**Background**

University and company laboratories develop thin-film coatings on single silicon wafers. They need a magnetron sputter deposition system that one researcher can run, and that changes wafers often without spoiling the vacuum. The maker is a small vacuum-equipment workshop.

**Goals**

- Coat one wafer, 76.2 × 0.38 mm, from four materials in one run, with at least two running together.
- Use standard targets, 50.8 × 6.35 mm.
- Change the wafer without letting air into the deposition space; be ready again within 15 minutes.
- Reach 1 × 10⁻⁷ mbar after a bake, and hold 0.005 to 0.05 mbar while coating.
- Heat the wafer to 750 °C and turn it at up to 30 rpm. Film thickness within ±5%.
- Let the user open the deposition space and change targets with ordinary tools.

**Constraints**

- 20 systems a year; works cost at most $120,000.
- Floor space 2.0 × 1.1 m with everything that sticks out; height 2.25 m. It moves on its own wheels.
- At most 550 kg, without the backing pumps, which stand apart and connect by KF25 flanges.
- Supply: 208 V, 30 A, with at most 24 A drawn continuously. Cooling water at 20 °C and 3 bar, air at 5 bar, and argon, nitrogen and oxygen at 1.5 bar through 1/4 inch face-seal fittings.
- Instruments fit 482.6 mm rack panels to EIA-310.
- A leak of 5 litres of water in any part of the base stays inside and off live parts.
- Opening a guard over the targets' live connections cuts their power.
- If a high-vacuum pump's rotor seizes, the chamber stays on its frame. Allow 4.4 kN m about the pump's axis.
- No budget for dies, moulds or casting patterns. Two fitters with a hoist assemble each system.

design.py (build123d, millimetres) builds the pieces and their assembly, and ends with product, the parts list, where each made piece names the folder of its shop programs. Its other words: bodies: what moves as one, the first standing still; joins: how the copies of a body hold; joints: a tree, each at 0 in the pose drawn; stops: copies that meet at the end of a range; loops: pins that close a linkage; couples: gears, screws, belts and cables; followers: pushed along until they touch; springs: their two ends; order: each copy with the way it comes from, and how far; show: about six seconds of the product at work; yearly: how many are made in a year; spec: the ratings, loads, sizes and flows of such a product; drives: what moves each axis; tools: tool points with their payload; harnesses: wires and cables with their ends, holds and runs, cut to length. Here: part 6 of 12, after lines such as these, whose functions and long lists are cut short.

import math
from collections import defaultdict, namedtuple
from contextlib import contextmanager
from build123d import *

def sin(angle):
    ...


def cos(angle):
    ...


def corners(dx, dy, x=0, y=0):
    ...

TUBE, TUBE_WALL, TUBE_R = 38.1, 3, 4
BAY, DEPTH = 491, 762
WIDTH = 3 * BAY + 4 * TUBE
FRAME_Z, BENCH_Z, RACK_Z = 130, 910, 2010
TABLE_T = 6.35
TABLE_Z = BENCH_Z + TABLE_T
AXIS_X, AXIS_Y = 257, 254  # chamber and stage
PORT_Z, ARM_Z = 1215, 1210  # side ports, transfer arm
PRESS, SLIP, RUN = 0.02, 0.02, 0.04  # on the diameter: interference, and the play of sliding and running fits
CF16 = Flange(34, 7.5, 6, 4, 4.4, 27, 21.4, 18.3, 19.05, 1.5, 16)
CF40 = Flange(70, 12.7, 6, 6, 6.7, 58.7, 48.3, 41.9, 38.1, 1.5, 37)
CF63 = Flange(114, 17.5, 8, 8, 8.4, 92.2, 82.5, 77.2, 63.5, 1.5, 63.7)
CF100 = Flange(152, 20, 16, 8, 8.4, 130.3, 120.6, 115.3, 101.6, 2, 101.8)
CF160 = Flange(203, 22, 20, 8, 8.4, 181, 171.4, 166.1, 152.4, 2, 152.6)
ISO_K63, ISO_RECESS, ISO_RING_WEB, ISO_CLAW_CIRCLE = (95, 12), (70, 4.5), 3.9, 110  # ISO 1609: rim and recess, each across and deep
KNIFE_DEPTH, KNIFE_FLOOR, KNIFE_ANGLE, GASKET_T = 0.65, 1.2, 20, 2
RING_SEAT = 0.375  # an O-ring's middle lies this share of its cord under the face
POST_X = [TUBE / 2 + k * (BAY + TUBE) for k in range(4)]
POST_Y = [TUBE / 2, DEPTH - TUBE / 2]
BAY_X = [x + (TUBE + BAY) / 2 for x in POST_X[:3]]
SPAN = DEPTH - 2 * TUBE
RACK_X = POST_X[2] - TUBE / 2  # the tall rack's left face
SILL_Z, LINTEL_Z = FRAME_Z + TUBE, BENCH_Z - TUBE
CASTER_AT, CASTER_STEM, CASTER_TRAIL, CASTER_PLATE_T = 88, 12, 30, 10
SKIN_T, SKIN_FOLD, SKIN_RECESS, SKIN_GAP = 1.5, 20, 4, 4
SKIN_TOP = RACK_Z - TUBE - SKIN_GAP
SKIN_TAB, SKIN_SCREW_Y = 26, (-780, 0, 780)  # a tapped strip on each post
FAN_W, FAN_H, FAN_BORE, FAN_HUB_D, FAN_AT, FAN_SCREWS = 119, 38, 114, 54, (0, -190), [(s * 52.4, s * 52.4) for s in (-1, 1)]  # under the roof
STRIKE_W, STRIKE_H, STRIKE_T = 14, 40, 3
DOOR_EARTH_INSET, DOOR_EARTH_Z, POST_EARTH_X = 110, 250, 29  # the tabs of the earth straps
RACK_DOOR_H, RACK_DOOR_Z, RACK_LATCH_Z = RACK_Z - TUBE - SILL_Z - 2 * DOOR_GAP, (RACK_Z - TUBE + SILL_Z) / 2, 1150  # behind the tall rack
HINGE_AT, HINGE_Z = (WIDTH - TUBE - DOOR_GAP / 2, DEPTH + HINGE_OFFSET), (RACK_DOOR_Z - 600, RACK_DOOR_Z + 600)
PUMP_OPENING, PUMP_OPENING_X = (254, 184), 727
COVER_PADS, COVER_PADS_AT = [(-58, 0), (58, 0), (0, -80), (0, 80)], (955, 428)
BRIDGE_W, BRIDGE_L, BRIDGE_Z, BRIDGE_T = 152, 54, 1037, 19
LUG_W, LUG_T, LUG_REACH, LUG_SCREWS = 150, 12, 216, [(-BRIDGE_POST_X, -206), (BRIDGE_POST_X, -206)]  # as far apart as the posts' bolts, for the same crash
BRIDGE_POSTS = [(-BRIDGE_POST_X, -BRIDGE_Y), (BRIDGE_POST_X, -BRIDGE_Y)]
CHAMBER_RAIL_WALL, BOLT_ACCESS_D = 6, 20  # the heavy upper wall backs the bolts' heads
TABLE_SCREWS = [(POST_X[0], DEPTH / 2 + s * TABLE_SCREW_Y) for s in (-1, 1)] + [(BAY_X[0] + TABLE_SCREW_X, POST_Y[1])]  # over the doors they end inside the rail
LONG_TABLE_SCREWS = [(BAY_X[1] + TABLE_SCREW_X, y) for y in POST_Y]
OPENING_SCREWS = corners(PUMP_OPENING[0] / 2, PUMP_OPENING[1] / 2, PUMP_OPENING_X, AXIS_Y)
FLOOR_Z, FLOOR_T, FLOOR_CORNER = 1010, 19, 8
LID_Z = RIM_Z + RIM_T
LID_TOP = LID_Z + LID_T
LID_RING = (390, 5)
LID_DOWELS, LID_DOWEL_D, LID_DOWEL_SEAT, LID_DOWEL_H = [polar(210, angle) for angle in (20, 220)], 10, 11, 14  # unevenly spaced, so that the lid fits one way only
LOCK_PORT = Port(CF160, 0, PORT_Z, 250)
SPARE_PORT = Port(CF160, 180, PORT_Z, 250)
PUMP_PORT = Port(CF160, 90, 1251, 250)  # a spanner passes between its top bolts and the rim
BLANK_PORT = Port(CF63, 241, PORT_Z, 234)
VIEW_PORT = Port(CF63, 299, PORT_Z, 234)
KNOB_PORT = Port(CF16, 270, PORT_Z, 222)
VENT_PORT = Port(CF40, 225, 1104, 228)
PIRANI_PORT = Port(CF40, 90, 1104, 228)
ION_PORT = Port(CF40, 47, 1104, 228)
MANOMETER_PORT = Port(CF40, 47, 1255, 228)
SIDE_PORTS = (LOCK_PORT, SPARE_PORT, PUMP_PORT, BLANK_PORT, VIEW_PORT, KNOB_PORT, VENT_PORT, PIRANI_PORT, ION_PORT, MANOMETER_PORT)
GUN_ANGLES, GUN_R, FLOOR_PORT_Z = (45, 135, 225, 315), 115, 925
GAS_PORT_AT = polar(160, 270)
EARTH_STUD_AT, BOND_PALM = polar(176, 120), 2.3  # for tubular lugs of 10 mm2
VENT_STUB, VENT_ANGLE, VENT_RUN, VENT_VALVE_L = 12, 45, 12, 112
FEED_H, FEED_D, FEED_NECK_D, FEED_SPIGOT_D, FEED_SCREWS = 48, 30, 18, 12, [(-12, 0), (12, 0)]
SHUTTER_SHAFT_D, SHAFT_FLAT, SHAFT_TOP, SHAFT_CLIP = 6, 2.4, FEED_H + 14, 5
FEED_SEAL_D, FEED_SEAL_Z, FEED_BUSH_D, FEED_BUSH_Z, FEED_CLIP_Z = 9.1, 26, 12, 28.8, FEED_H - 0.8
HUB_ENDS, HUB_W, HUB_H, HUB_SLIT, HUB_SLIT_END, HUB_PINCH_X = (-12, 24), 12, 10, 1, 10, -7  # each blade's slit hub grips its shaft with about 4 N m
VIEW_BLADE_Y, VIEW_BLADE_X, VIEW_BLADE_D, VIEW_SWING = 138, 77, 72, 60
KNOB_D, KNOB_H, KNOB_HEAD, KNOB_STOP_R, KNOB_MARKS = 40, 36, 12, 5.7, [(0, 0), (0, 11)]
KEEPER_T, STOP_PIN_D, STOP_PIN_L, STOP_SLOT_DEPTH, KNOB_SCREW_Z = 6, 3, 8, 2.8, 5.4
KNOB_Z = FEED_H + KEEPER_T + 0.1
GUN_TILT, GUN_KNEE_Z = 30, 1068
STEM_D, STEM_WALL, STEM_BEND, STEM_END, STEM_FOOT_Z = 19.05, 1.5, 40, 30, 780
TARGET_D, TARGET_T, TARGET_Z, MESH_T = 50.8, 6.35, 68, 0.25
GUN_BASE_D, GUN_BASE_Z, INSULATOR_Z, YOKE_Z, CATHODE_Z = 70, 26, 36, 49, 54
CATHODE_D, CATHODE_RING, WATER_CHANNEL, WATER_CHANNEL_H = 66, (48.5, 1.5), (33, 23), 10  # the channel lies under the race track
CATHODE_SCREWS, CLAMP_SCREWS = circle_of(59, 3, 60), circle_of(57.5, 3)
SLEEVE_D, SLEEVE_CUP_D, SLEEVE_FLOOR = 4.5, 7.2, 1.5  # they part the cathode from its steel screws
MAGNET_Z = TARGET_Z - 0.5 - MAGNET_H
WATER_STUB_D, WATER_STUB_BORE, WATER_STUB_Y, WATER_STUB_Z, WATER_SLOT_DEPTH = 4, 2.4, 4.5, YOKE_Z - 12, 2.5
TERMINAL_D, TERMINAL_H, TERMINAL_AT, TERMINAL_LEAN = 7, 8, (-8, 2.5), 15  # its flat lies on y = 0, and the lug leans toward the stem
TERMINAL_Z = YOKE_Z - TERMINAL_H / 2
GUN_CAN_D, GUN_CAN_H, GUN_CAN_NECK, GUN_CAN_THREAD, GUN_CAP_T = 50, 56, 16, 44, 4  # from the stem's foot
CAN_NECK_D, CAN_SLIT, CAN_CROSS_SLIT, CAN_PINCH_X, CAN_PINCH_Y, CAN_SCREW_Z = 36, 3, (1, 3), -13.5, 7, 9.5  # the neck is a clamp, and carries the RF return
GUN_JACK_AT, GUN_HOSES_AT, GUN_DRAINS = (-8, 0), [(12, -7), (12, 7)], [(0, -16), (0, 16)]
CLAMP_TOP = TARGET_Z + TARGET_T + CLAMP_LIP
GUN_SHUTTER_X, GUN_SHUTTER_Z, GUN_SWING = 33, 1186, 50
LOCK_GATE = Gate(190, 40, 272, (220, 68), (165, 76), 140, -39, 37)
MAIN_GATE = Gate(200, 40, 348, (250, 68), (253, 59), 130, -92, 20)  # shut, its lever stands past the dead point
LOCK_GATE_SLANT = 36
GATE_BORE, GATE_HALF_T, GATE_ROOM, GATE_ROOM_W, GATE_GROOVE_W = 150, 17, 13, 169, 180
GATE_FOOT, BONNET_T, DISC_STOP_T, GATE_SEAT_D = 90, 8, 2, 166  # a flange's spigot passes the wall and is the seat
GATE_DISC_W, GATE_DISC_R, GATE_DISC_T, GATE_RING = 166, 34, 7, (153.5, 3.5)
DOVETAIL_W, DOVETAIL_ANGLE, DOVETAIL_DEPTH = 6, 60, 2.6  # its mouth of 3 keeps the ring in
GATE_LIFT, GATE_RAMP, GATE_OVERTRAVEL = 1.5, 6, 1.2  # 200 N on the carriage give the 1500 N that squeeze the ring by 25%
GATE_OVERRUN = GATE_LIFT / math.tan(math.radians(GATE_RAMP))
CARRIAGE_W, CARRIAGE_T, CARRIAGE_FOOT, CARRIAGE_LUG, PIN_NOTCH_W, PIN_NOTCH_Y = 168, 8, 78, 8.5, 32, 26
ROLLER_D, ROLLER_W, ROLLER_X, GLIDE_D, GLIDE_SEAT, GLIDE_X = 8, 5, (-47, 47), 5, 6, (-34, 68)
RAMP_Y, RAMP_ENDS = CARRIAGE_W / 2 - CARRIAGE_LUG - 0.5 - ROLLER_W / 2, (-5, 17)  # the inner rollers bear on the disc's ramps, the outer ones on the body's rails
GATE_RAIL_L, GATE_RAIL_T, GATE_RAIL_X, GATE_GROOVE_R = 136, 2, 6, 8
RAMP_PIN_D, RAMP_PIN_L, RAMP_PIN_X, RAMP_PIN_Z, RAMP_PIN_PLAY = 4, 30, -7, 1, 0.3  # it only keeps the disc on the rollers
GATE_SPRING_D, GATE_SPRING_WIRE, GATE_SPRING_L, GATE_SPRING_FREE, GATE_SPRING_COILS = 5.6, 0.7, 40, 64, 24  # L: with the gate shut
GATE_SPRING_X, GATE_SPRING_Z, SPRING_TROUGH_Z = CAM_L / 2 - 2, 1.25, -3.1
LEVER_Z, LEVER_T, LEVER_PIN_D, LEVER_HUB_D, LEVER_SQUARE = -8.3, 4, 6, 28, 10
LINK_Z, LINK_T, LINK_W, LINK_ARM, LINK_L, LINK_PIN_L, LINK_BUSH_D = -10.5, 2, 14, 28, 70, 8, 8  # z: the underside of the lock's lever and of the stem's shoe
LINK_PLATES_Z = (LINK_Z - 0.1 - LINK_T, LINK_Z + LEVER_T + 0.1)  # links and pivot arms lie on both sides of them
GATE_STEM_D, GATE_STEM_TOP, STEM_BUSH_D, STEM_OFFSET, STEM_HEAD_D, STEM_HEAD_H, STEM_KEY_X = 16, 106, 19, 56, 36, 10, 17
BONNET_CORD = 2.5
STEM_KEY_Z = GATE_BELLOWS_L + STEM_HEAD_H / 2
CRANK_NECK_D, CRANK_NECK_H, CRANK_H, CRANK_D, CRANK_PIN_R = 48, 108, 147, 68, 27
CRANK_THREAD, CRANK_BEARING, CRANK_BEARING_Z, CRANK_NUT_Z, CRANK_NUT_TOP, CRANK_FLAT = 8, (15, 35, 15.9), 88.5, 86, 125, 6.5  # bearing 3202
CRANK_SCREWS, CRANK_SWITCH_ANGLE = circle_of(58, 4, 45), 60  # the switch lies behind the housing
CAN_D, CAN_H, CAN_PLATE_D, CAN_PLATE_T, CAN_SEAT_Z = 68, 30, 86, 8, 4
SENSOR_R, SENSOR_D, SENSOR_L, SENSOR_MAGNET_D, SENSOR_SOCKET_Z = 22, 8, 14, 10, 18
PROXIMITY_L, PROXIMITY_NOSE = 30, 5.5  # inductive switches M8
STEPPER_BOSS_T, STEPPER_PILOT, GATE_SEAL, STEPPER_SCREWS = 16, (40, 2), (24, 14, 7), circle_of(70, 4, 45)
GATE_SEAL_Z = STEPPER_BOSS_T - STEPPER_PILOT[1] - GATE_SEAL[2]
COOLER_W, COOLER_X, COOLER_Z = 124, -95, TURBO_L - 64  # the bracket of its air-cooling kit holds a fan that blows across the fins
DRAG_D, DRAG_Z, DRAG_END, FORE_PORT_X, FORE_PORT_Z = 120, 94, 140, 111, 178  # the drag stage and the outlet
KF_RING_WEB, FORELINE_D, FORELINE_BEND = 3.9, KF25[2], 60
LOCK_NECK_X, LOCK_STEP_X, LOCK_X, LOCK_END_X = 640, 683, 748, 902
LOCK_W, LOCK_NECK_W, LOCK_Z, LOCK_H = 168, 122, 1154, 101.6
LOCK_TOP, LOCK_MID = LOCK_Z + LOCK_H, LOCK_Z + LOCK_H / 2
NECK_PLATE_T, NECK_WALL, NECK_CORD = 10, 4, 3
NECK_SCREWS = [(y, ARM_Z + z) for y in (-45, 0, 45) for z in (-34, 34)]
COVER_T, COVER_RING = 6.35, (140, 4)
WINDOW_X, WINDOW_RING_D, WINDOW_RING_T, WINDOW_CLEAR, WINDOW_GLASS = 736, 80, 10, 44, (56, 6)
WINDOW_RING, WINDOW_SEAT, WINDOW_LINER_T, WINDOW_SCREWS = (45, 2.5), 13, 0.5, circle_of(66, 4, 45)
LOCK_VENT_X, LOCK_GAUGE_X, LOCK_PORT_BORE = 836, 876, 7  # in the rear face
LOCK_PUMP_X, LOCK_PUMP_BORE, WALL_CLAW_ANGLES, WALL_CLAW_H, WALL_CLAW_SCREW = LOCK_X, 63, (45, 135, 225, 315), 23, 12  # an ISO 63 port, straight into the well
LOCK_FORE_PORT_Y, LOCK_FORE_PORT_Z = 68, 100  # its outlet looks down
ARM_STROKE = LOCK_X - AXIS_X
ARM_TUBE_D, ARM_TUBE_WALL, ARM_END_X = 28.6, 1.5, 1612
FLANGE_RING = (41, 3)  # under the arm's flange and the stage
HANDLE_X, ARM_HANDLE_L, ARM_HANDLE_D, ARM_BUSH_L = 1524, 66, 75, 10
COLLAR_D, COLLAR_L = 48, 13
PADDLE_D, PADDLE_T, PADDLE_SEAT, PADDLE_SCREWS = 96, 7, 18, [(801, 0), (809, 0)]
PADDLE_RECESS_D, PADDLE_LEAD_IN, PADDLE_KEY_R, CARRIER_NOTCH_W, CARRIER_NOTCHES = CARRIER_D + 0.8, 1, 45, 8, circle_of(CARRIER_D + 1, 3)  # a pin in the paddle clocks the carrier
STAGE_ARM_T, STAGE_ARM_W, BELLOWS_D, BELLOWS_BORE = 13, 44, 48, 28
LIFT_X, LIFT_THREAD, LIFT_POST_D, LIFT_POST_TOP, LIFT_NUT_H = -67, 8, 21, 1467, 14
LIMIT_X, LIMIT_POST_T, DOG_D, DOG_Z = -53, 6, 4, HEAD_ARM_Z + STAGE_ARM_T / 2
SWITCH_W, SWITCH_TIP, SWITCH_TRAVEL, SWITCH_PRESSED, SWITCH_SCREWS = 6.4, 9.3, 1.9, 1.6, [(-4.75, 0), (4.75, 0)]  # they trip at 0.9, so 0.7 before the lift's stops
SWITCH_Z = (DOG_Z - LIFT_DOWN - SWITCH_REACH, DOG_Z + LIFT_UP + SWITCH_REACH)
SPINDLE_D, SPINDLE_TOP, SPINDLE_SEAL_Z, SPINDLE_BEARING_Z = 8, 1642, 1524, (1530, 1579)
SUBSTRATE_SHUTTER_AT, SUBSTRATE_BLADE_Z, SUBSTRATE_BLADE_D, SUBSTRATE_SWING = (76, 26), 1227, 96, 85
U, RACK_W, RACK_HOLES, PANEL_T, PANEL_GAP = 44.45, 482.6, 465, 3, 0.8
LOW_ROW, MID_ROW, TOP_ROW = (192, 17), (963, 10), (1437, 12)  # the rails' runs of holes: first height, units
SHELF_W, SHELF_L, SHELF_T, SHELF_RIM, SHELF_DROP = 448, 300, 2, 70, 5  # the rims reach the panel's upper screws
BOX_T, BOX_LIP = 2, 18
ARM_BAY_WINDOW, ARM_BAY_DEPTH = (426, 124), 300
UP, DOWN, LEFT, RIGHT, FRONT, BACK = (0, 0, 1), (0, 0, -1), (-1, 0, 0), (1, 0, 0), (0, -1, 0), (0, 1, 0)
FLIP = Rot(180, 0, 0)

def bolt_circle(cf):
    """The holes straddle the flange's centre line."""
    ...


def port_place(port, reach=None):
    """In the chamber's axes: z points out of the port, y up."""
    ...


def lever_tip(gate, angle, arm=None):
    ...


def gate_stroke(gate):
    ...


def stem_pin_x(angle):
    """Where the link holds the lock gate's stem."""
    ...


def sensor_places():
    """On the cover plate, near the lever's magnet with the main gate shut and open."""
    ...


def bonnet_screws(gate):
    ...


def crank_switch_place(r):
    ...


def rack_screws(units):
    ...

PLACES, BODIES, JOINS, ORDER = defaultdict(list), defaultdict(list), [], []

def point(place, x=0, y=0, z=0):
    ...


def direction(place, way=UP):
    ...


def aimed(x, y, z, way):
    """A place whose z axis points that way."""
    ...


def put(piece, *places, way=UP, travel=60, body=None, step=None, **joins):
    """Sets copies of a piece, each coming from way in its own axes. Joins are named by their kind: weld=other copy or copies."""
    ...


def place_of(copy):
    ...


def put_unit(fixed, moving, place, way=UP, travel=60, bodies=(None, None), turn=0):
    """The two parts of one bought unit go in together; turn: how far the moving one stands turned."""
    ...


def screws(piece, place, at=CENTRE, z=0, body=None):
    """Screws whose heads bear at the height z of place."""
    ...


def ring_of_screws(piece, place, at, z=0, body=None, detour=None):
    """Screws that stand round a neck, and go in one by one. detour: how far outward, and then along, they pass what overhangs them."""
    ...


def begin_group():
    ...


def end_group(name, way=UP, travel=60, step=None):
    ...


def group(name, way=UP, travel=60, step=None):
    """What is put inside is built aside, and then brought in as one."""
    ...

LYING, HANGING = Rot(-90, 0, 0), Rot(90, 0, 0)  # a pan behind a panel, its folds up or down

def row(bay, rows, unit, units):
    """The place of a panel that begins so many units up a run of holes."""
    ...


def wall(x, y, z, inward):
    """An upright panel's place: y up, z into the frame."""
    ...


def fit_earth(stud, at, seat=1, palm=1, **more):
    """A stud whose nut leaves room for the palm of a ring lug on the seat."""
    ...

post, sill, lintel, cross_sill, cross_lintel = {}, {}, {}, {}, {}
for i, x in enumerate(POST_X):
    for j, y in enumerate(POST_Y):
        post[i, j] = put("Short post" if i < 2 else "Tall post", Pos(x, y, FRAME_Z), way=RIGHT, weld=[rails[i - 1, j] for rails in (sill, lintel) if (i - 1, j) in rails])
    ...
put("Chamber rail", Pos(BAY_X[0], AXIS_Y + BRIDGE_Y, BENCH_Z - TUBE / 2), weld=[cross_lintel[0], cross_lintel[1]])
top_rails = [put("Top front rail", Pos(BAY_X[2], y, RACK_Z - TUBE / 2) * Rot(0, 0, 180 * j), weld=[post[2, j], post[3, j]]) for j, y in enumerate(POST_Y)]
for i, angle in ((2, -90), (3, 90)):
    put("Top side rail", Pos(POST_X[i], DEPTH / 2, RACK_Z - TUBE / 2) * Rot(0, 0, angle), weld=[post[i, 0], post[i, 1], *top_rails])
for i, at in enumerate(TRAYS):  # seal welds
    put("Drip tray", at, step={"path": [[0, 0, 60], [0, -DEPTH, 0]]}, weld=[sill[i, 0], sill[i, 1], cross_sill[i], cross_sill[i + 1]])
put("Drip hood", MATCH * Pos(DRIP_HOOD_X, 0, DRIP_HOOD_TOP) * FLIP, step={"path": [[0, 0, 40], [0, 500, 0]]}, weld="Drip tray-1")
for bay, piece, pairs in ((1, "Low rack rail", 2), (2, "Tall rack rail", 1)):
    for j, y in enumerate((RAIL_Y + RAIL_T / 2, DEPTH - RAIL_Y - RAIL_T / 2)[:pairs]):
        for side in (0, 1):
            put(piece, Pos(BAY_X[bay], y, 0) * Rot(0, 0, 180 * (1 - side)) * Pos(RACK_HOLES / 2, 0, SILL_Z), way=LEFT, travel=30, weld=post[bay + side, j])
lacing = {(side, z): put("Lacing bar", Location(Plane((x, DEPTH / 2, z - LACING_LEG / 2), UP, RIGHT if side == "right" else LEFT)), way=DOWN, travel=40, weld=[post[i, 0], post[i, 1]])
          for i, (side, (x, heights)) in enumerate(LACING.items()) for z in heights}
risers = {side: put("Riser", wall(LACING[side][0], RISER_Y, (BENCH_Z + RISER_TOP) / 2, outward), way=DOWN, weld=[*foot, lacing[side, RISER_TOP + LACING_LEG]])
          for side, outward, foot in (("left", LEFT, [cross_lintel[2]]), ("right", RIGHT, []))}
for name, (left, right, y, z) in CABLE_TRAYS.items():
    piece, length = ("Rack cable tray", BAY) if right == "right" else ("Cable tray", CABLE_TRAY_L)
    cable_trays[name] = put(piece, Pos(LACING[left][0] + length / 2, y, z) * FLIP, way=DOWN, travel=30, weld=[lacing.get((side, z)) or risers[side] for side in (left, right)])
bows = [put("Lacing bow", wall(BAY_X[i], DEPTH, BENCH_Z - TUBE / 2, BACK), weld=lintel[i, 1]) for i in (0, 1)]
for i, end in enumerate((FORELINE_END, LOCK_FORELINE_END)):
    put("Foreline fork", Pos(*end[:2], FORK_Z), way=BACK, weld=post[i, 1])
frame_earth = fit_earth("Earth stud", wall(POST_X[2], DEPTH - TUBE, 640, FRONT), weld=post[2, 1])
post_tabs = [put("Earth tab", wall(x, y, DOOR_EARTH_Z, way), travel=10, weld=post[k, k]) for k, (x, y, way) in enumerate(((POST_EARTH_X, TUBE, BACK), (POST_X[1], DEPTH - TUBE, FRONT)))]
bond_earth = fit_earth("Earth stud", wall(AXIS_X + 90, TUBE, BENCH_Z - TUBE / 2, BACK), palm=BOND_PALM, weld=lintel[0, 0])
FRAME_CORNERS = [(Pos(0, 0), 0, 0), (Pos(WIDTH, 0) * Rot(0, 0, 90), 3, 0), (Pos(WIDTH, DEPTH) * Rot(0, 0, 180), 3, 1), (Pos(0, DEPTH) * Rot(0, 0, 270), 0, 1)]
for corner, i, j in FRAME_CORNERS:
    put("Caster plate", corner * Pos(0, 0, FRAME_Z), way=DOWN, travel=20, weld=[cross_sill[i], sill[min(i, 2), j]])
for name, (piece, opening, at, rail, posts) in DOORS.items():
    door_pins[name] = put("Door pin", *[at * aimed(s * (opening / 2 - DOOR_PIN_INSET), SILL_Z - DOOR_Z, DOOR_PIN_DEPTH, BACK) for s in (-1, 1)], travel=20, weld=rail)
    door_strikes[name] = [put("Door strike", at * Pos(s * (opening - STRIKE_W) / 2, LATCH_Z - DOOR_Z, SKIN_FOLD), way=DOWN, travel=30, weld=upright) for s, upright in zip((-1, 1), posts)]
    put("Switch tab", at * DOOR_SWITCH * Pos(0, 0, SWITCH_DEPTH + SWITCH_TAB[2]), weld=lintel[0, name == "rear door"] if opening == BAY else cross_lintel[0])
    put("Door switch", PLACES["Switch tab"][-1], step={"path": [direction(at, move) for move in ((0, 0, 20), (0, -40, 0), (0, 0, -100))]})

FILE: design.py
RACK_DOOR, RACK_HINGES = wall(BAY_X[2], DEPTH, RACK_DOOR_Z, FRONT), [Pos(*HINGE_AT, z) for z in HINGE_Z]
put("Hinge pin leaf", *RACK_HINGES, way=BACK, weld=post[3, 1])
rack_strike = put("Door strike", RACK_DOOR * Pos((STRIKE_W - BAY) / 2, RACK_LATCH_Z - RACK_DOOR_Z, SKIN_FOLD), way=DOWN, travel=30, weld=post[2, 1])
post_tabs.append(put("Earth tab", wall(WIDTH - TUBE, DEPTH - POST_EARTH_X, DOOR_EARTH_Z, LEFT), travel=10, weld=post[3, 1]))
put("Left skin", wall(RACK_X + SKIN_RECESS, DEPTH / 2, (SKIN_TOP + BENCH_Z) / 2, RIGHT), way=DOWN, weld=[post[2, 0], post[2, 1]])  # stitch welds
RIGHT_SKIN = wall(WIDTH - SKIN_RECESS, DEPTH / 2, (SKIN_TOP + SILL_Z) / 2, LEFT)
for j, s in enumerate((1, -1)):
    put("Skin tab", RIGHT_SKIN * Pos(s * (SPAN - SKIN_TAB) / 2, 0, SKIN_T), way=DOWN, travel=20, weld=post[3, j])
ROOF = Pos(BAY_X[2], DEPTH / 2, RACK_Z) * FLIP
put("Top skin", ROOF, way=DOWN, weld=top_rails)

# Casters, feet, table and bridges
for corner, i, j in FRAME_CORNERS:
    at = Pos(*point(corner, CASTER_AT, CASTER_AT)) * Rot(0, 0, 0 if i else 180)
    put_unit("Caster fork", "Caster wheel", at, way=DOWN, travel=20)
    put("Levelling foot", Pos(POST_X[i], POST_Y[j], 0), way=DOWN, travel=45)
TABLE = Pos(0, 0, BENCH_Z)
AXIS = Pos(AXIS_X, AXIS_Y, 0)
table = put("Table top", TABLE)
screws("Sunk screw M6x30", TABLE, TABLE_SCREWS, TABLE_T)
screws("Sunk screw M6x50", TABLE, LONG_TABLE_SCREWS, TABLE_T)
put("Opening blank", TABLE * Pos(PUMP_OPENING_X, AXIS_Y), way=DOWN)
put("Pan screw M5x10", *[TABLE * Pos(x, y, -3) * FLIP for x, y in OPENING_SCREWS], travel=100)
put("Cover pad", *[Pos(*COVER_PADS_AT, TABLE_Z) * Pos(x, y) * FLIP for x, y in COVER_PADS], way=DOWN, glue=table)
BRIDGES = [AXIS, AXIS * Rot(0, 0, 180)]
for at in BRIDGES:
    put("Bridge post", *[at * Pos(x, y, TABLE_Z) for x, y in BRIDGE_POSTS])
    put("Bridge plate", at * Pos(0, 0, BRIDGE_Z))
    put("Cap screw M10x150", *[at * Pos(x, y, BENCH_Z - CHAMBER_RAIL_WALL) * FLIP for x, y in BRIDGE_POSTS], travel=190)


# Chamber, welded from the inside
def face_of(port):
    return AXIS * port_place(port)


def size_of(cf):
    return {CF16: "CF16", CF40: "CF40", CF63: "CF63", CF100: "CF100", CF160: "CF160"}[cf]


CF_SCREW = {CF16: "Cap screw M4x16", CF40: "Cap screw M6x25", CF63: "Cap screw M8x35", CF100: "Cap screw M8x35", CF160: "Hex bolt M8x40"}


def bolt_on(piece, cf, at, detour=None):
    put(f"{size_of(cf)} gasket", at, travel=110)
    name = put(piece, at, travel=110)
    ring_of_screws(CF_SCREW[cf], at, bolt_circle(cf), cf.t, detour=detour)
    return name


def fit_feedthrough(at, shaft, reach, turn, body, housing=None):
    """Seal, bush and shaft, in a housing that is there or in a body on a CF16 face; turn: where the shaft's flat looks."""
    housing = housing or bolt_on("Feedthrough body", CF16, at, (8, 60))
    put("Feedthrough ring", at * Pos(0, 0, (FEED_SEAL_Z + FEED_BUSH_Z) / 2), travel=30)
    put("Feedthrough bush", at, travel=30, press=housing)
    with group(f"{body} shaft", direction(at), reach + FEED_H + 5):
        put("Shaft clip", at * Pos(0, 0, FEED_CLIP_Z), way=LEFT, travel=10, body=body, snap=put(shaft, at * Rot(0, 0, turn), body=body))


def fit_actuator(at, turn, body):
    parts = put_unit("Actuator case", "Actuator vane", at * Pos(0, 0, FEED_H), travel=20, bodies=(None, body), turn=turn)
    ring_of_screws("Cap screw M3x12", at * Pos(0, 0, FEED_H - 6) * FLIP, FEED_SCREWS, detour=(7, -90))
    return parts


def fit_blade(blade, at, hub, shaft, body):
    """The blade is welded to its hub's heel, beyond the slit, and the hub clamped on the shaft."""
    with group(f"{body} blade", direction(hub, DOWN), HUB_H + 3):
        name = put("Blade hub", hub, travel=5, body=body, weld=put(blade, at, body=body))
        screws("Cap screw M4x16", hub * aimed(HUB_PINCH_X, HUB_W / 2, HUB_H / 2, BACK), body=body)
    JOINS.append([name, shaft, "clamp"])


GUN_AXES = [AXIS * Rot(0, 0, angle) * Pos(GUN_R, 0) for angle in GUN_ANGLES]  # x points away from the chamber's axis
GUN_FACES = [at * Pos(0, 0, FLOOR_PORT_Z) * FLIP for at in GUN_AXES]
GAS_FACE = AXIS * Pos(*GAS_PORT_AT, FLOOR_PORT_Z) * FLIP
port_flange = {}
begin_group()  # it is fitted out on a stand, and lowered onto its bridges with the guns in it
floor = put("Chamber floor", AXIS * Pos(0, 0, FLOOR_Z))
for at, tube, flange in [(at, "Gun port tube", "CF100 flange") for at in GUN_FACES] + [(GAS_FACE, "Gas port tube", "CF40 flange")]:
    put(flange, at, travel=30, weld=put(tube, at * FLIP, way=DOWN, travel=30, weld=floor))
shell = put("Shell", AXIS, weld=floor)
for port in SIDE_PORTS:
    tube = put(f"{size_of(port.cf)} tube", AXIS * port_place(port, 0), travel=40, weld=shell)
    port_flange[port] = put("CF160 clear flange" if port in (LOCK_PORT, PUMP_PORT) else f"{size_of(port.cf)} flange", face_of(port), travel=30, weld=tube)
put("Chamber rim", AXIS * Pos(0, 0, LID_Z), weld=shell)
put("Chamber lug", *[at * Pos(0, 0, BRIDGE_Z + BRIDGE_T) for at in BRIDGES], way=FRONT, travel=20, weld=shell)
chamber_earth = fit_earth("Earth stud", AXIS * Pos(*EARTH_STUD_AT, FLOOR_Z) * FLIP, palm=BOND_PALM, weld=floor)

# Blanks, viewport, vent and gas inlet
for piece, port in (("CF160 blank", SPARE_PORT), ("CF63 blank", BLANK_PORT)):
    bolt_on(piece, port.cf, face_of(port))
put("CF63 gasket", face_of(VIEW_PORT), travel=10)
put_unit("Viewport flange", "Viewport glass", face_of(VIEW_PORT), travel=20)
screws(CF_SCREW[CF63], face_of(VIEW_PORT), bolt_circle(CF63), CF63.t)

VENT_VALVE = Pos(*point(face_of(VENT_PORT), 0, 0, CF40.t + VENT_STUB)) * Pos(-VENT_RUN - VENT_VALVE_L / 2, 0)
put("CF40 gasket", face_of(VENT_PORT), GAS_FACE, travel=10)
with group("vent", direction(face_of(VENT_PORT)), 20):
    pipe = put("Vent pipe", face_of(VENT_PORT), weld=put("Vent flange", face_of(VENT_PORT)))
    vent_valve = put_unit("Vent valve body", "Vent valve handle", VENT_VALVE, way=LEFT, bodies=(None, "vent handle"))
    JOINS.append([vent_valve[0], pipe, "weld"])  # orbital butt weld
with group("gas inlet", DOWN, 20):
    unions = [put("Union body", GAS_FACE * Pos(0, 0, KNIFE_FLOOR), weld=put("Gas flange", GAS_FACE))]
for at in (face_of(VENT_PORT), GAS_FACE):
    ring_of_screws(CF_SCREW[CF40], at, bolt_circle(CF40), CF40.t)

# Viewport shutter
VIEW_SHUTTER = at = face_of(KNOB_PORT)
reach = KNOB_PORT.reach - VIEW_BLADE_Y
fit_feedthrough(at, "Viewport shaft", reach, 0, "viewport shutter")
put("Stop pin", at * Pos(0, KNOB_STOP_R, FEED_H + 0.5), press=put("Shaft keeper", at * Pos(0, 0, FEED_H)))
ring_of_screws("Cap screw M3x12", at * Pos(0, 0, FEED_H - 6) * FLIP, FEED_SCREWS)
put("Shutter knob", at * Pos(0, 0, KNOB_Z), body="viewport shutter")
put("Set screw M4x5", at * aimed(SHAFT_FLAT + 5, 0, KNOB_Z + KNOB_SCREW_Z, RIGHT), travel=8, body="viewport shutter")
screws("Button screw M4x8", at, KNOB_MARKS, KNOB_Z + KNOB_H, "viewport shutter")  # they show where the blade stands
fit_blade("Viewport blade", at * Pos(0, 0, -reach), at * Pos(0, 0, -reach), "Viewport shaft-1", "viewport shutter")


# Guns: the welded stem goes up through its port, and the head is built on it from above
GUN_HEADS = [at * Pos(0, 0, GUN_KNEE_Z) * Rot(0, -GUN_TILT, 0) for at in GUN_AXES]
gun_actuator = []
for k, (upright, face, head) in enumerate(zip(GUN_AXES, GUN_FACES, GUN_HEADS), 1):
    put("CF100 gasket", face, travel=10)
    with group(f"gun stem {k}", DOWN, 210):
        flange = put("Gun flange", face)
        put("Shutter housing", face * Pos(GUN_SHUTTER_X, 0, CF100.t), travel=25, weld=flange)
        stem = put("Gun stem", upright * Pos(0, 0, GUN_KNEE_Z), travel=150, weld=flange)
        put("Gun base", head, weld=stem)
    screws(CF_SCREW[CF100], face, bolt_circle(CF100), CF100.t)
    put("Cathode ring", head * Pos(0, 0, INSULATOR_Z - RING_SEAT * CATHODE_RING[1]), travel=10)
    put("Gun insulator", head, travel=10)
    put("Cathode ring", head * Pos(0, 0, YOKE_Z - RING_SEAT * CATHODE_RING[1]), travel=10)
    with group(f"cathode {k}", direction(head), 25):
        yoke = put("Magnet yoke", head)
        put("Cathode", head, braze=yoke)
        put("Cathode terminal", head * Pos(*TERMINAL_AT) * Rot(0, 0, -90), way=DOWN, braze=yoke)
        for s in (-1, 1):
            at = head * Pos(0, s * WATER_STUB_Y)
            put("Hose ferrule", at, way=DOWN, press=put("Water stub", at, way=DOWN, braze=yoke))
        screws("Button screw M3x6", head * aimed(TERMINAL_AT[0], -1, TERMINAL_Z, FRONT))  # on the palm of the lug
    put("Screw sleeve", *[head * Pos(x, y, CATHODE_Z) for x, y in CATHODE_SCREWS], travel=25)
    screws("Cap screw M3x25", head, CATHODE_SCREWS, CATHODE_Z + SLEEVE_FLOOR)
    for magnet in ("Ring magnet", "Centre magnet"):
        put(magnet, head * Pos(0, 0, MAGNET_Z), travel=20)
    put("Target mesh", head, travel=10)
    put("Target", head * Pos(0, 0, TARGET_Z), travel=10)
    put("Target clamp", head, travel=10)
    screws("Vented sunk screw M3x12", head, CLAMP_SCREWS, CLAMP_TOP)
    put("Ground shield", head, travel=52)
    put("Vented flange screw M3x6", *[head * aimed(0, s * (GUN_BASE_D / 2 + 1.53), GUN_BASE_Z + 4.5, (0, s, 0)) for s in (-1, 1)], travel=8)
for k, (upright, face) in enumerate(zip(GUN_AXES, GUN_FACES), 1):
    at, body = face * Pos(GUN_SHUTTER_X, 0, CF100.t), f"gun shutter {k}"
    fit_feedthrough(at, "Gun shutter shaft", GUN_SHUTTER_Z - FLOOR_PORT_Z + CF100.t, 0, body, f"Shutter housing-{k}")
    gun_actuator.append(fit_actuator(at * Rot(0, 0, 180), 180, body))
    at = upright * Pos(GUN_SHUTTER_X, 0, GUN_SHUTTER_Z)
    fit_blade("Gun shutter blade", at, at * Rot(0, 180, 0), f"Gun shutter shaft-{k}", body)
end_group("chamber", UP, 160)
for at in BRIDGES:
    screws("Cap screw M10x30", at, LUG_SCREWS, BRIDGE_Z + BRIDGE_T + LUG_T)
for k, upright in enumerate(GUN_AXES, 1):
    at = upright * Pos(0, 0, STEM_FOOT_Z)
    put("Gun can", at, way=DOWN, clamp=f"Gun stem-{k}")
    screws("Cap screw M4x16", at * aimed(CAN_PINCH_X, CAN_PINCH_Y, CAN_SCREW_Z, BACK))
    put("Hose grommet", at * Pos(0, 0, -GUN_CAN_H), way=DOWN, travel=20, snap=put("Gun can cap", at * Pos(0, 0, -GUN_CAN_H), way=DOWN))
    for piece in ("Gun jack", "Gun plug"):
        put(piece, at * Pos(*GUN_JACK_AT, -GUN_CAN_H - GUN_CAP_T) * FLIP)


# Gate valves
LOCK_VALVE = Location(Plane((AXIS_X + LOCK_PORT.reach + LOCK_GATE.face, AXIS_Y, PORT_Z), x_dir=(0, -sin(LOCK_GATE_SLANT), cos(LOCK_GATE_SLANT)), z_dir=LEFT))
MAIN_VALVE = Location(Plane((AXIS_X, AXIS_Y + PUMP_PORT.reach + MAIN_GATE.face, PUMP_PORT.z), x_dir=LEFT, z_dir=FRONT))
OUTWARD = Rot(0, 90, 0)  # turns z toward the bonnet


def weld_gate_body(kind, gate, at):
    """The flanges are welded on, and the seat is lapped, while the halves are still open."""
    seat = put(f"{kind} gate seat half", at)
    put("Gate flange", at * Pos(0, 0, gate.face), weld=seat)
    put("Disc stop", at, way=DOWN, weld=seat)
    with group(f"{kind.lower()} gate back", direction(at, DOWN)):
        back = put(f"{kind} gate back half", at)
        put("Gate flange", at * Pos(0, 0, -gate.face) * FLIP, weld=back)
        put("Gate rail", *[at * Pos(GATE_RAIL_X, 0, -ROLLER_D / 2) * Rot(0, 0, angle) for angle in (0, 180)], weld=back)  # tacks
    JOINS.append([back, seat, "weld"])
    put(f"{kind} bonnet seat", at * Pos(gate.top, 0), way=RIGHT, weld=[back, seat])
    return back, seat


def build_gate(kind, at, opened):
    """Carriage, rollers, disc, ring, pin and spring; opened: how far the carriage stands from shut."""
    carriage_at = at * Pos(opened, 0)
    disc_at = carriage_at * Pos(-GATE_OVERRUN, 0, -GATE_LIFT) if opened else at
    carriage, plate = f"{kind.lower()} carriage", f"{kind.lower()} disc"
    frame = put(f"{kind} carriage", carriage_at, body=carriage)
    put("Gate roller", *[carriage_at * aimed(x, s * CARRIAGE_W / 2, 0, (0, s, 0)) for x in ROLLER_X for s in (-1, 1)], travel=8, body=carriage)
    for s in (-1, 1):
        put("Gate roller", *[carriage_at * aimed(x, s * (CARRIAGE_W / 2 - CARRIAGE_LUG), 0, (0, -s, 0)) for x in ROLLER_X], body=carriage,
            step={"path": [direction(at, (0, -s * (LEVER_T + 0.5), 0)), direction(at, (0, 0, 10))]})
    put("Gate glide", *[carriage_at * aimed(x, s * CARRIAGE_W / 2, 0, (0, s, 0)) for x in GLIDE_X for s in (-1, 1)], travel=8, body=carriage, press=frame)
    seat = disc_at * Pos(GATE_SPRING_X, 0, GATE_SPRING_Z) * OUTWARD
    with group(plate, direction(at), 20):
        gate_disc = put("Gate disc", disc_at, body=plate)
        put("Gate cam", disc_at, way=DOWN, body=plate, weld=gate_disc)  # stitch welds
        put("Gate ramp", *[disc_at * Pos(x, y) for x, y in corners(ROLLER_X[1], RAMP_Y)], way=DOWN, body=plate, weld=gate_disc)  # tacks
        spring = put(f"{kind} gate spring", seat, travel=6, body=carriage)
    put("Ramp pin", carriage_at * aimed(RAMP_PIN_X, -RAMP_PIN_L / 2, RAMP_PIN_Z, BACK), travel=110, body=carriage, press=frame)
    put("Gate ring", disc_at * Pos(0, 0, GATE_ROOM - DOVETAIL_DEPTH + GATE_RING[1] / 2), body=plate)
    return {"copy": spring, "from": [plate, point(seat)], "to": [carriage, point(seat, z=GATE_SPRING_L + (GATE_OVERRUN if opened else 0))]}


def bolt_gate(port):
    """The bolts come in sideways between shell and flange, those at top and bottom first."""
    back = face_of(port) * Pos(0, 0, -CF160.t) * FLIP
    for x, y in sorted(bolt_circle(CF160), key=lambda spot: round(abs(spot[0]))):
        put("Hex bolt M8x30", back * Pos(x, y), step={"path": [direction(back, (0, 0, 31)), direction(back, (math.copysign(170, x) - x, 0, 0))]})


def fit_foreline(hose, pump, at, path):
    put("Foreline ring", at, travel=10)
    flanges = [put(hose, Location(), step={"path": path}), pump]
    jaw = put("Foreline clamp jaw", at * Pos(0, 0, KF_RING_WEB / 2), way=FRONT, travel=30, clamp=flanges)
    put("Foreline clamp", place_of(jaw), way=BACK, travel=40, clamp=[*flanges, jaw])


at = MAIN_VALVE
MAIN_LEVER = at * Pos(*MAIN_GATE.pivot) * Rot(0, 0, MAIN_GATE.open)
STEPPER = at * Pos(*MAIN_GATE.pivot, -GATE_HALF_T) * FLIP
put("CF160 gasket", face_of(PUMP_PORT), travel=10)
with group("main gate", BACK, 20):
    back, seat = weld_gate_body("Main", MAIN_GATE, at)
    stepper_boss = put("Stepper boss", STEPPER, weld=back)
    cover_at = at * Pos(MAIN_GATE.pivot[0], 0, GATE_HALF_T)
    cover = put("Gate cover plate", cover_at, weld=seat)
    put("Gate sensor", *[cover_at * Pos(x, y) for x, y in sensor_places()], travel=10)
    for s, insert in ((-1, "Can plug"), (1, "Sensor socket")):
        can = cover_at * Pos(0, s * MAIN_GATE.pivot[1])
        put("Sensor can", can, press=cover)
        put(insert, can * aimed(-CAN_D / 2 - 0.03, 0, SENSOR_SOCKET_Z, LEFT), travel=8)
    put("Sensor bridge", cover_at * Pos(0, 0, CAN_PLATE_T))
    screws("Sunk screw M3x20", cover_at, [(0, -12), (0, 12)], CAN_PLATE_T + 16)
    with group("main carriage", LEFT, 300):
        main_spring = build_gate("Main", at, gate_stroke(MAIN_GATE))
        with group("main lever", direction(at, DOWN), 20):
            lever = put("Main lever", MAIN_LEVER, body="main lever")
            put("Sensor magnet", MAIN_LEVER * Pos(0, -SENSOR_R, LEVER_Z), body="main lever", weld=lever)  # laser tacks on its capsule
            put("Gate roller", MAIN_LEVER * Pos(0, -MAIN_GATE.arm, LEVER_Z + LEVER_T), body="main lever")
    put("Gate shaft seal", STEPPER * Pos(0, 0, GATE_SEAL_Z), press=stepper_boss)
    gate_motor = put_unit("Gate motor case", "Gate motor shaft", STEPPER * Pos(0, 0, STEPPER_BOSS_T), bodies=(None, "main lever"), turn=-MAIN_GATE.open)
    ring_of_screws("Cap screw M5x16", STEPPER, STEPPER_SCREWS, STEPPER_BOSS_T + 8)
    put("Set screw M4x5", MAIN_LEVER * aimed((LEVER_SQUARE - RUN) / 2 + 5, 0, LEVER_Z, RIGHT), body="main lever", step={"path": [direction(MAIN_LEVER, (12, 0, 0)), direction(at, (90, 0, 0))]})
    put("Bonnet ring", at * Pos(MAIN_GATE.top - RING_SEAT * BONNET_CORD, 0), way=RIGHT)
    put("Main bonnet", at * Pos(MAIN_GATE.top, 0), way=RIGHT)
    put("Cap screw M6x25", *[at * Pos(MAIN_GATE.top + BONNET_T, y, z) * OUTWARD for y, z in bonnet_screws(MAIN_GATE)], travel=27)
bolt_gate(PUMP_PORT)
MAIN_PUMP = face_of(PUMP_PORT) * Pos(0, 0, 2 * MAIN_GATE.face)
put("CF160 gasket", MAIN_PUMP, travel=10)
main_turbo = put_unit("Main turbo case", "Main turbo rotor", MAIN_PUMP, travel=20, bodies=(None, "main rotor"))
ring_of_screws("Cap screw M8x35", MAIN_PUMP, bolt_circle(CF160), CF160.t, detour=(40, 180))
FORE_PORT = MAIN_PUMP * Pos(FORE_PORT_X, 0, FORE_PORT_Z) * Rot(0, 90, 0)
fit_foreline("Foreline hose", main_turbo[0], FORE_PORT, [[-60, 0, 0]])
at = MAIN_PUMP * Location(Plane((COOLER_X, 0, COOLER_Z), BACK, RIGHT))
PUMP_FAN = at * Rot(0, 0, -90) * FLIP
pump_fan = put_unit("Fan case", "Fan rotor", PUMP_FAN, travel=10, bodies=(None, "pump fan rotor"))

screws("Button screw M4x8", at, FAN_SCREWS, BOX_T)

at = LOCK_VALVE
LOCK_LEVER = at * Pos(*LOCK_GATE.pivot) * Rot(0, 0, LOCK_GATE.shut)
LINK_FOOT, LINK_HEAD = lever_tip(LOCK_GATE, LOCK_GATE.shut, LINK_ARM), (stem_pin_x(LOCK_GATE.shut), STEM_OFFSET)
CRANK = at * Pos(LOCK_GATE.top + BONNET_T, STEM_OFFSET) * OUTWARD
put("CF160 gasket", face_of(LOCK_PORT), travel=10)
with group("lock gate", RIGHT, 20):
    weld_gate_body("Lock", LOCK_GATE, at)
    put("Bonnet ring", at * Pos(LOCK_GATE.top - RING_SEAT * BONNET_CORD, 0), way=RIGHT)
    with group("lock gate works", direction(at, RIGHT), 360):
        bonnet = put("Lock bonnet", at * Pos(LOCK_GATE.top, 0))
        pivot_arms = put("Pivot arm", *[at * Pos(0, 0, z) for z in LINK_PLATES_Z], way=LEFT, weld=bonnet)
        bellows = put("Gate bellows", CRANK, weld=bonnet)  # its other end is welded to the stem's head
        put("Stem bush", CRANK, way=DOWN, press=bonnet)
        stem = put("Gate stem", CRANK, travel=100, body="lock stem")
        with group("stem shoe", direction(at, LEFT), 90):
            put("Link bush", at * Pos(*LINK_HEAD, LINK_Z), body="lock stem", press=put("Stem shoe", at * Pos(*LINK_HEAD), body="lock stem"))
        with group("lock lever", direction(at, LEFT), 30):
            lever = put("Lock lever", LOCK_LEVER, body="lock lever")
            put("Link bush", *[at * Pos(x, y, LINK_Z) for x, y in (LOCK_GATE.pivot, LINK_FOOT)], body="lock lever", press=lever)
            put("Gate roller", LOCK_LEVER * Pos(0, -LOCK_GATE.arm, LEVER_Z + LEVER_T), body="lock lever")
        link_at = at * Pos(*LINK_FOOT) * Rot(0, 0, math.degrees(math.asin((STEM_OFFSET - LINK_FOOT[1]) / LINK_L)))
        links = [put("Gate link", link_at * Pos(0, 0, z), way=way, body="lock link") for z, way in zip(LINK_PLATES_Z, (DOWN, UP))]
        pin_z = LINK_Z + (LEVER_T - LINK_PIN_L) / 2
        put("Link pin", at * Pos(*LOCK_GATE.pivot, pin_z), press=pivot_arms)
        put("Link pin", *[at * Pos(x, y, pin_z) for x, y in (LINK_FOOT, LINK_HEAD)], body="lock link", press=links)
        with group("lock carriage", direction(at), 20):
            lock_spring = build_gate("Lock", at, 0)
    put("Button screw M6x16", *[at * Pos(LOCK_GATE.top + BONNET_T, y, z) * OUTWARD for y, z in bonnet_screws(LOCK_GATE)], travel=18)
    with group("crank housing", direction(CRANK), 110):
        housing = put("Crank housing", CRANK)
        with group("crank nut", direction(CRANK, DOWN), 130):
            nut = put("Crank nut", CRANK, body="lock crank")
            outer, inner = put_unit("Crank bearing outer", "Crank bearing inner", CRANK * Pos(0, 0, CRANK_BEARING_Z), bodies=(None, "lock crank"))
            put("Crank clip", CRANK * Pos(0, 0, CRANK_BEARING_Z + CRANK_BEARING[2]), way=LEFT, travel=20, body="lock crank", snap=nut)
        JOINS += [[outer, housing, "press"], [inner, nut, "press"]]
        put("Crank circlip", CRANK * Pos(0, 0, CRANK_BEARING_Z), way=DOWN, travel=90, snap=housing)
    screws("Button screw M4x10", CRANK, CRANK_SCREWS, 6)
    stem_key = put("Cap screw M5x16", CRANK * aimed(STEM_KEY_X, 0, STEM_KEY_Z, RIGHT), travel=25, body="lock stem")
    lock_gate_switch = put("Proximity switch", CRANK * crank_switch_place(CRANK_NECK_D / 2 - PROXIMITY_NOSE), travel=10)
    put("Crank drum", CRANK, travel=80, body="lock crank")
    put("Set screw M6x10", CRANK * aimed(CRANK_FLAT + 10, 0, CRANK_NUT_TOP - 6, RIGHT), travel=30, body="lock crank")
    put("Crank pin", CRANK * Pos(-CRANK_PIN_R, 0, CRANK_H), body="lock crank")
bolt_gate(LOCK_PORT)

# Gauges, once the gates' bolts are in
bolt_on("Pirani gauge", CF40, face_of(PIRANI_PORT))
bolt_on("Ion gauge", CF40, face_of(ION_PORT))
bolt_on("Manometer", CF40, face_of(MANOMETER_PORT), (12, 130))


# Load lock
LOCK = Pos(0, AXIS_Y, 0)
LOCK_FACE = face_of(LOCK_PORT) * Pos(0, 0, 2 * LOCK_GATE.face)
put("CF160 gasket", LOCK_FACE, travel=10)
with group("lock adapter", RIGHT, 20):
    put("Lock neck", LOCK, way=RIGHT, weld=put("Lock flange", LOCK_FACE))
ring_of_screws("Hex bolt M8x30", LOCK_FACE, bolt_circle(CF160), CF160.t)
put("Neck ring", LOCK * Pos(LOCK_NECK_X - RING_SEAT * NECK_CORD, 0, ARM_Z), way=RIGHT, travel=10)
lock_body = put("Lock body", LOCK, way=RIGHT, travel=20)
for y, z in NECK_SCREWS:
    put("Hex bolt M6x16", LOCK * aimed(LOCK_NECK_X - NECK_PLATE_T, y, z, LEFT), step={"path": [[-17, 0, 0], [0, 0, math.copysign(20, z - ARM_Z)], [7, 0, 0]]})
WINDOW = LOCK * Pos(WINDOW_X, -LOCK_W / 2, LOCK_MID) * Rot(90, 0, 0)
put("Window ring", WINDOW * Pos(0, 0, -WINDOW_SEAT - RING_SEAT * WINDOW_RING[1]))
put("Window glass", WINDOW * Pos(0, 0, -WINDOW_SEAT))
put("Window liner", WINDOW * Pos(0, 0, WINDOW_GLASS[1] - WINDOW_SEAT))
put("Window bezel", WINDOW)
screws("Sunk screw M3x20", WINDOW, WINDOW_SCREWS, WINDOW_RING_T)
LOCK_VENT, LOCK_GAUGE = (LOCK * Pos(x, LOCK_W / 2, LOCK_MID) * Rot(-90, 0, 0) for x in (LOCK_VENT_X, LOCK_GAUGE_X))
put("Lock vent valve", LOCK_VENT)
put("Lock gauge", LOCK_GAUGE)
LOCK_PUMP_PORT = LOCK * Pos(LOCK_PUMP_X, LOCK_W / 2, LOCK_MID) * Rot(-90, 0, 0)
LOCK_PUMP = LOCK_PUMP_PORT * Pos(0, 0, ISO_RING_WEB)
put("Lock pump ring", LOCK_PUMP_PORT)
lock_turbo = put_unit("Lock turbo case", "Lock turbo rotor", LOCK_PUMP, bodies=(None, "lock rotor"))
for angle in WALL_CLAW_ANGLES:
    at = LOCK_PUMP_PORT * Rot(0, 0, angle) * Pos(ISO_CLAW_CIRCLE / 2, 0)
    put("Wall claw", at, step={"path": [direction(at, (0, 0, WALL_CLAW_SCREW + 1)), direction(at, (25, 0, 0))]})
fit_foreline("Lock foreline hose", lock_turbo[0], LOCK_PUMP * Pos(0, LOCK_FORE_PORT_Y, LOCK_FORE_PORT_Z) * Rot(-90, 0, 0) * Rot(0, 0, 180), [[0, 0, -5], [-45, 0, 0], [0, 400, 0]])

# The arm's bay in the rack, and the arm, which comes in from the rack's right side
at = row(2, MID_ROW, 4, 3)
with group("arm bay", FRONT, ARM_BAY_DEPTH + 40):
    frame = put("Arm bay frame", at)
    liner = put("Arm bay floor", at * Pos(0, -ARM_BAY_WINDOW[1] / 2 - SHELF_T, -ARM_BAY_DEPTH / 2) * LYING, way=BACK, weld=frame)
    put("Arm bay roof", at * Pos(0, ARM_BAY_WINDOW[1] / 2, -ARM_BAY_DEPTH / 2) * LYING, weld=[frame, liner])
screws("Pan screw M5x10", at, rack_screws(3), PANEL_T)

ARM = Location(Plane((0, AXIS_Y, ARM_Z), x_dir=BACK, z_dir=RIGHT))
ARM_FACE = ARM * Pos(0, 0, LOCK_END_X)
COLLAR_X = (HANDLE_X - ARM_STROKE - COLLAR_L, HANDLE_X + ARM_HANDLE_L)
HANDLE_BUSH_X = (HANDLE_X, HANDLE_X + ARM_HANDLE_L - ARM_BUSH_L)


def fit_collar(x):
    put("Stop collar", ARM * Pos(0, 0, x), travel=ARM_END_X - x + 2)
    put("Set screw M6x10", ARM * aimed(-ARM_TUBE_D / 2 - 10, 0, x + COLLAR_L / 2, LEFT), travel=12)


with group("transfer arm", RIGHT, 120):
    flange = put("Arm flange", ARM_FACE)
    tube = put("Arm tube", ARM_FACE * Pos(0, 0, CF40.t - 4), weld=flange)
    put("Arm end cap", ARM * Pos(0, 0, ARM_END_X), weld=tube)
    put("Flange ring", ARM_FACE * Pos(0, 0, RING_SEAT * FLANGE_RING[1]), way=DOWN)
    with group("arm rod", LEFT, 700):
        rod = put("Arm rod", ARM, body="arm")
        put("Rod slider", ARM * Pos(0, 0, HANDLE_BUSH_X[0]), travel=70, body="arm")
        inner_magnet = put("Inner magnet", ARM * Pos(0, 0, HANDLE_X + ARM_BUSH_L), body="arm")
        put("Rod slider", ARM * Pos(0, 0, HANDLE_BUSH_X[1]), body="arm")
    put("Rod bush", ARM_FACE * Rot(0, 0, 90), way=DOWN, travel=120, press=flange)
    fit_collar(COLLAR_X[0])
    with group("arm handle", RIGHT, 100):
        handle = put("Arm handle", ARM * Pos(0, 0, HANDLE_X), body="arm")
        put("Handle bush", ARM * Pos(0, 0, HANDLE_BUSH_X[0]), way=DOWN, body="arm")
        put("Outer magnet", ARM * Pos(0, 0, HANDLE_X + ARM_BUSH_L), body="arm", magnet=inner_magnet)  # they couple through the tube's wall and can slip; one body
        put("Handle bush", ARM * Pos(0, 0, HANDLE_BUSH_X[1]), body="arm")
    fit_collar(COLLAR_X[1])
ring_of_screws("Cap screw M6x25", ARM_FACE, bolt_circle(CF40), CF40.t)
with group("paddle", step={"path": [[-8, 0, 0], [0, 0, 60]]}):
    put("Stop pin", LOCK * Pos(LOCK_X + PADDLE_KEY_R, 0, ARM_Z + 2 - PADDLE_T), body="arm", press=put("Paddle", LOCK * Pos(0, 0, ARM_Z), body="arm"))
screws("Vented cap screw M3x8", LOCK, PADDLE_SCREWS, ARM_Z + 2, "arm")
put("Cover ring", LOCK * Pos(LOCK_X, 0, LOCK_TOP - RING_SEAT * COVER_RING[1]), rests=lock_body)
with group("lock cover", UP, 20):
    put("Cover handle", LOCK * Pos(LOCK_X, 0, LOCK_TOP + COVER_T), body="lock cover", weld=put("Lock cover", LOCK * Pos(LOCK_X, 0, LOCK_TOP), body="lock cover"))


# The stage is built on the lid
LIFT = AXIS * Pos(LIFT_X, 0)
LIMITS = {name: AXIS * Pos(LIMIT_X, (STAGE_ARM_W + SWITCH_W) / 2 + LIMIT_POST_T, z) * Rot(0, angle, 0) for name, z, angle in zip(("lower limit", "upper limit"), SWITCH_Z, (0, 180))}
SUBSTRATE_SHUTTER = AXIS * Pos(*SUBSTRATE_SHUTTER_AT, LID_TOP)
SUBSTRATE_BLADE_ANGLE = math.degrees(math.atan2(-SUBSTRATE_SHUTTER_AT[1], -SUBSTRATE_SHUTTER_AT[0])) - SUBSTRATE_SWING


def fit_bearing(at, z, housing, body, way, travel):
    outer, inner = put_unit("Stage bearing outer", "Stage bearing inner", at * Pos(0, 0, z), way=way, travel=travel, bodies=("stage", body))
    JOINS.append([outer, housing, "press"])
    return inner


def fit_coupling_screws(at, z, body):
    put("Set screw M4x5", *[at * aimed(SPINDLE_D / 2 + 4.5, 0, z + step, RIGHT) for step in (-8, 8)], travel=21, body=body)


def lock_thread(d, z, way=LEFT, body=None):
    put("Set screw M4x5", LIFT * aimed(way[0] * (d / 2 + 5), 0, z, way), travel=15, body=body)


put("Lid dowel", *[AXIS * Pos(x, y, LID_Z) for x, y in LID_DOWELS], travel=12, press="Chamber rim-1")
put("Lid ring", AXIS * Pos(0, 0, LID_Z - RING_SEAT * LID_RING[1]))
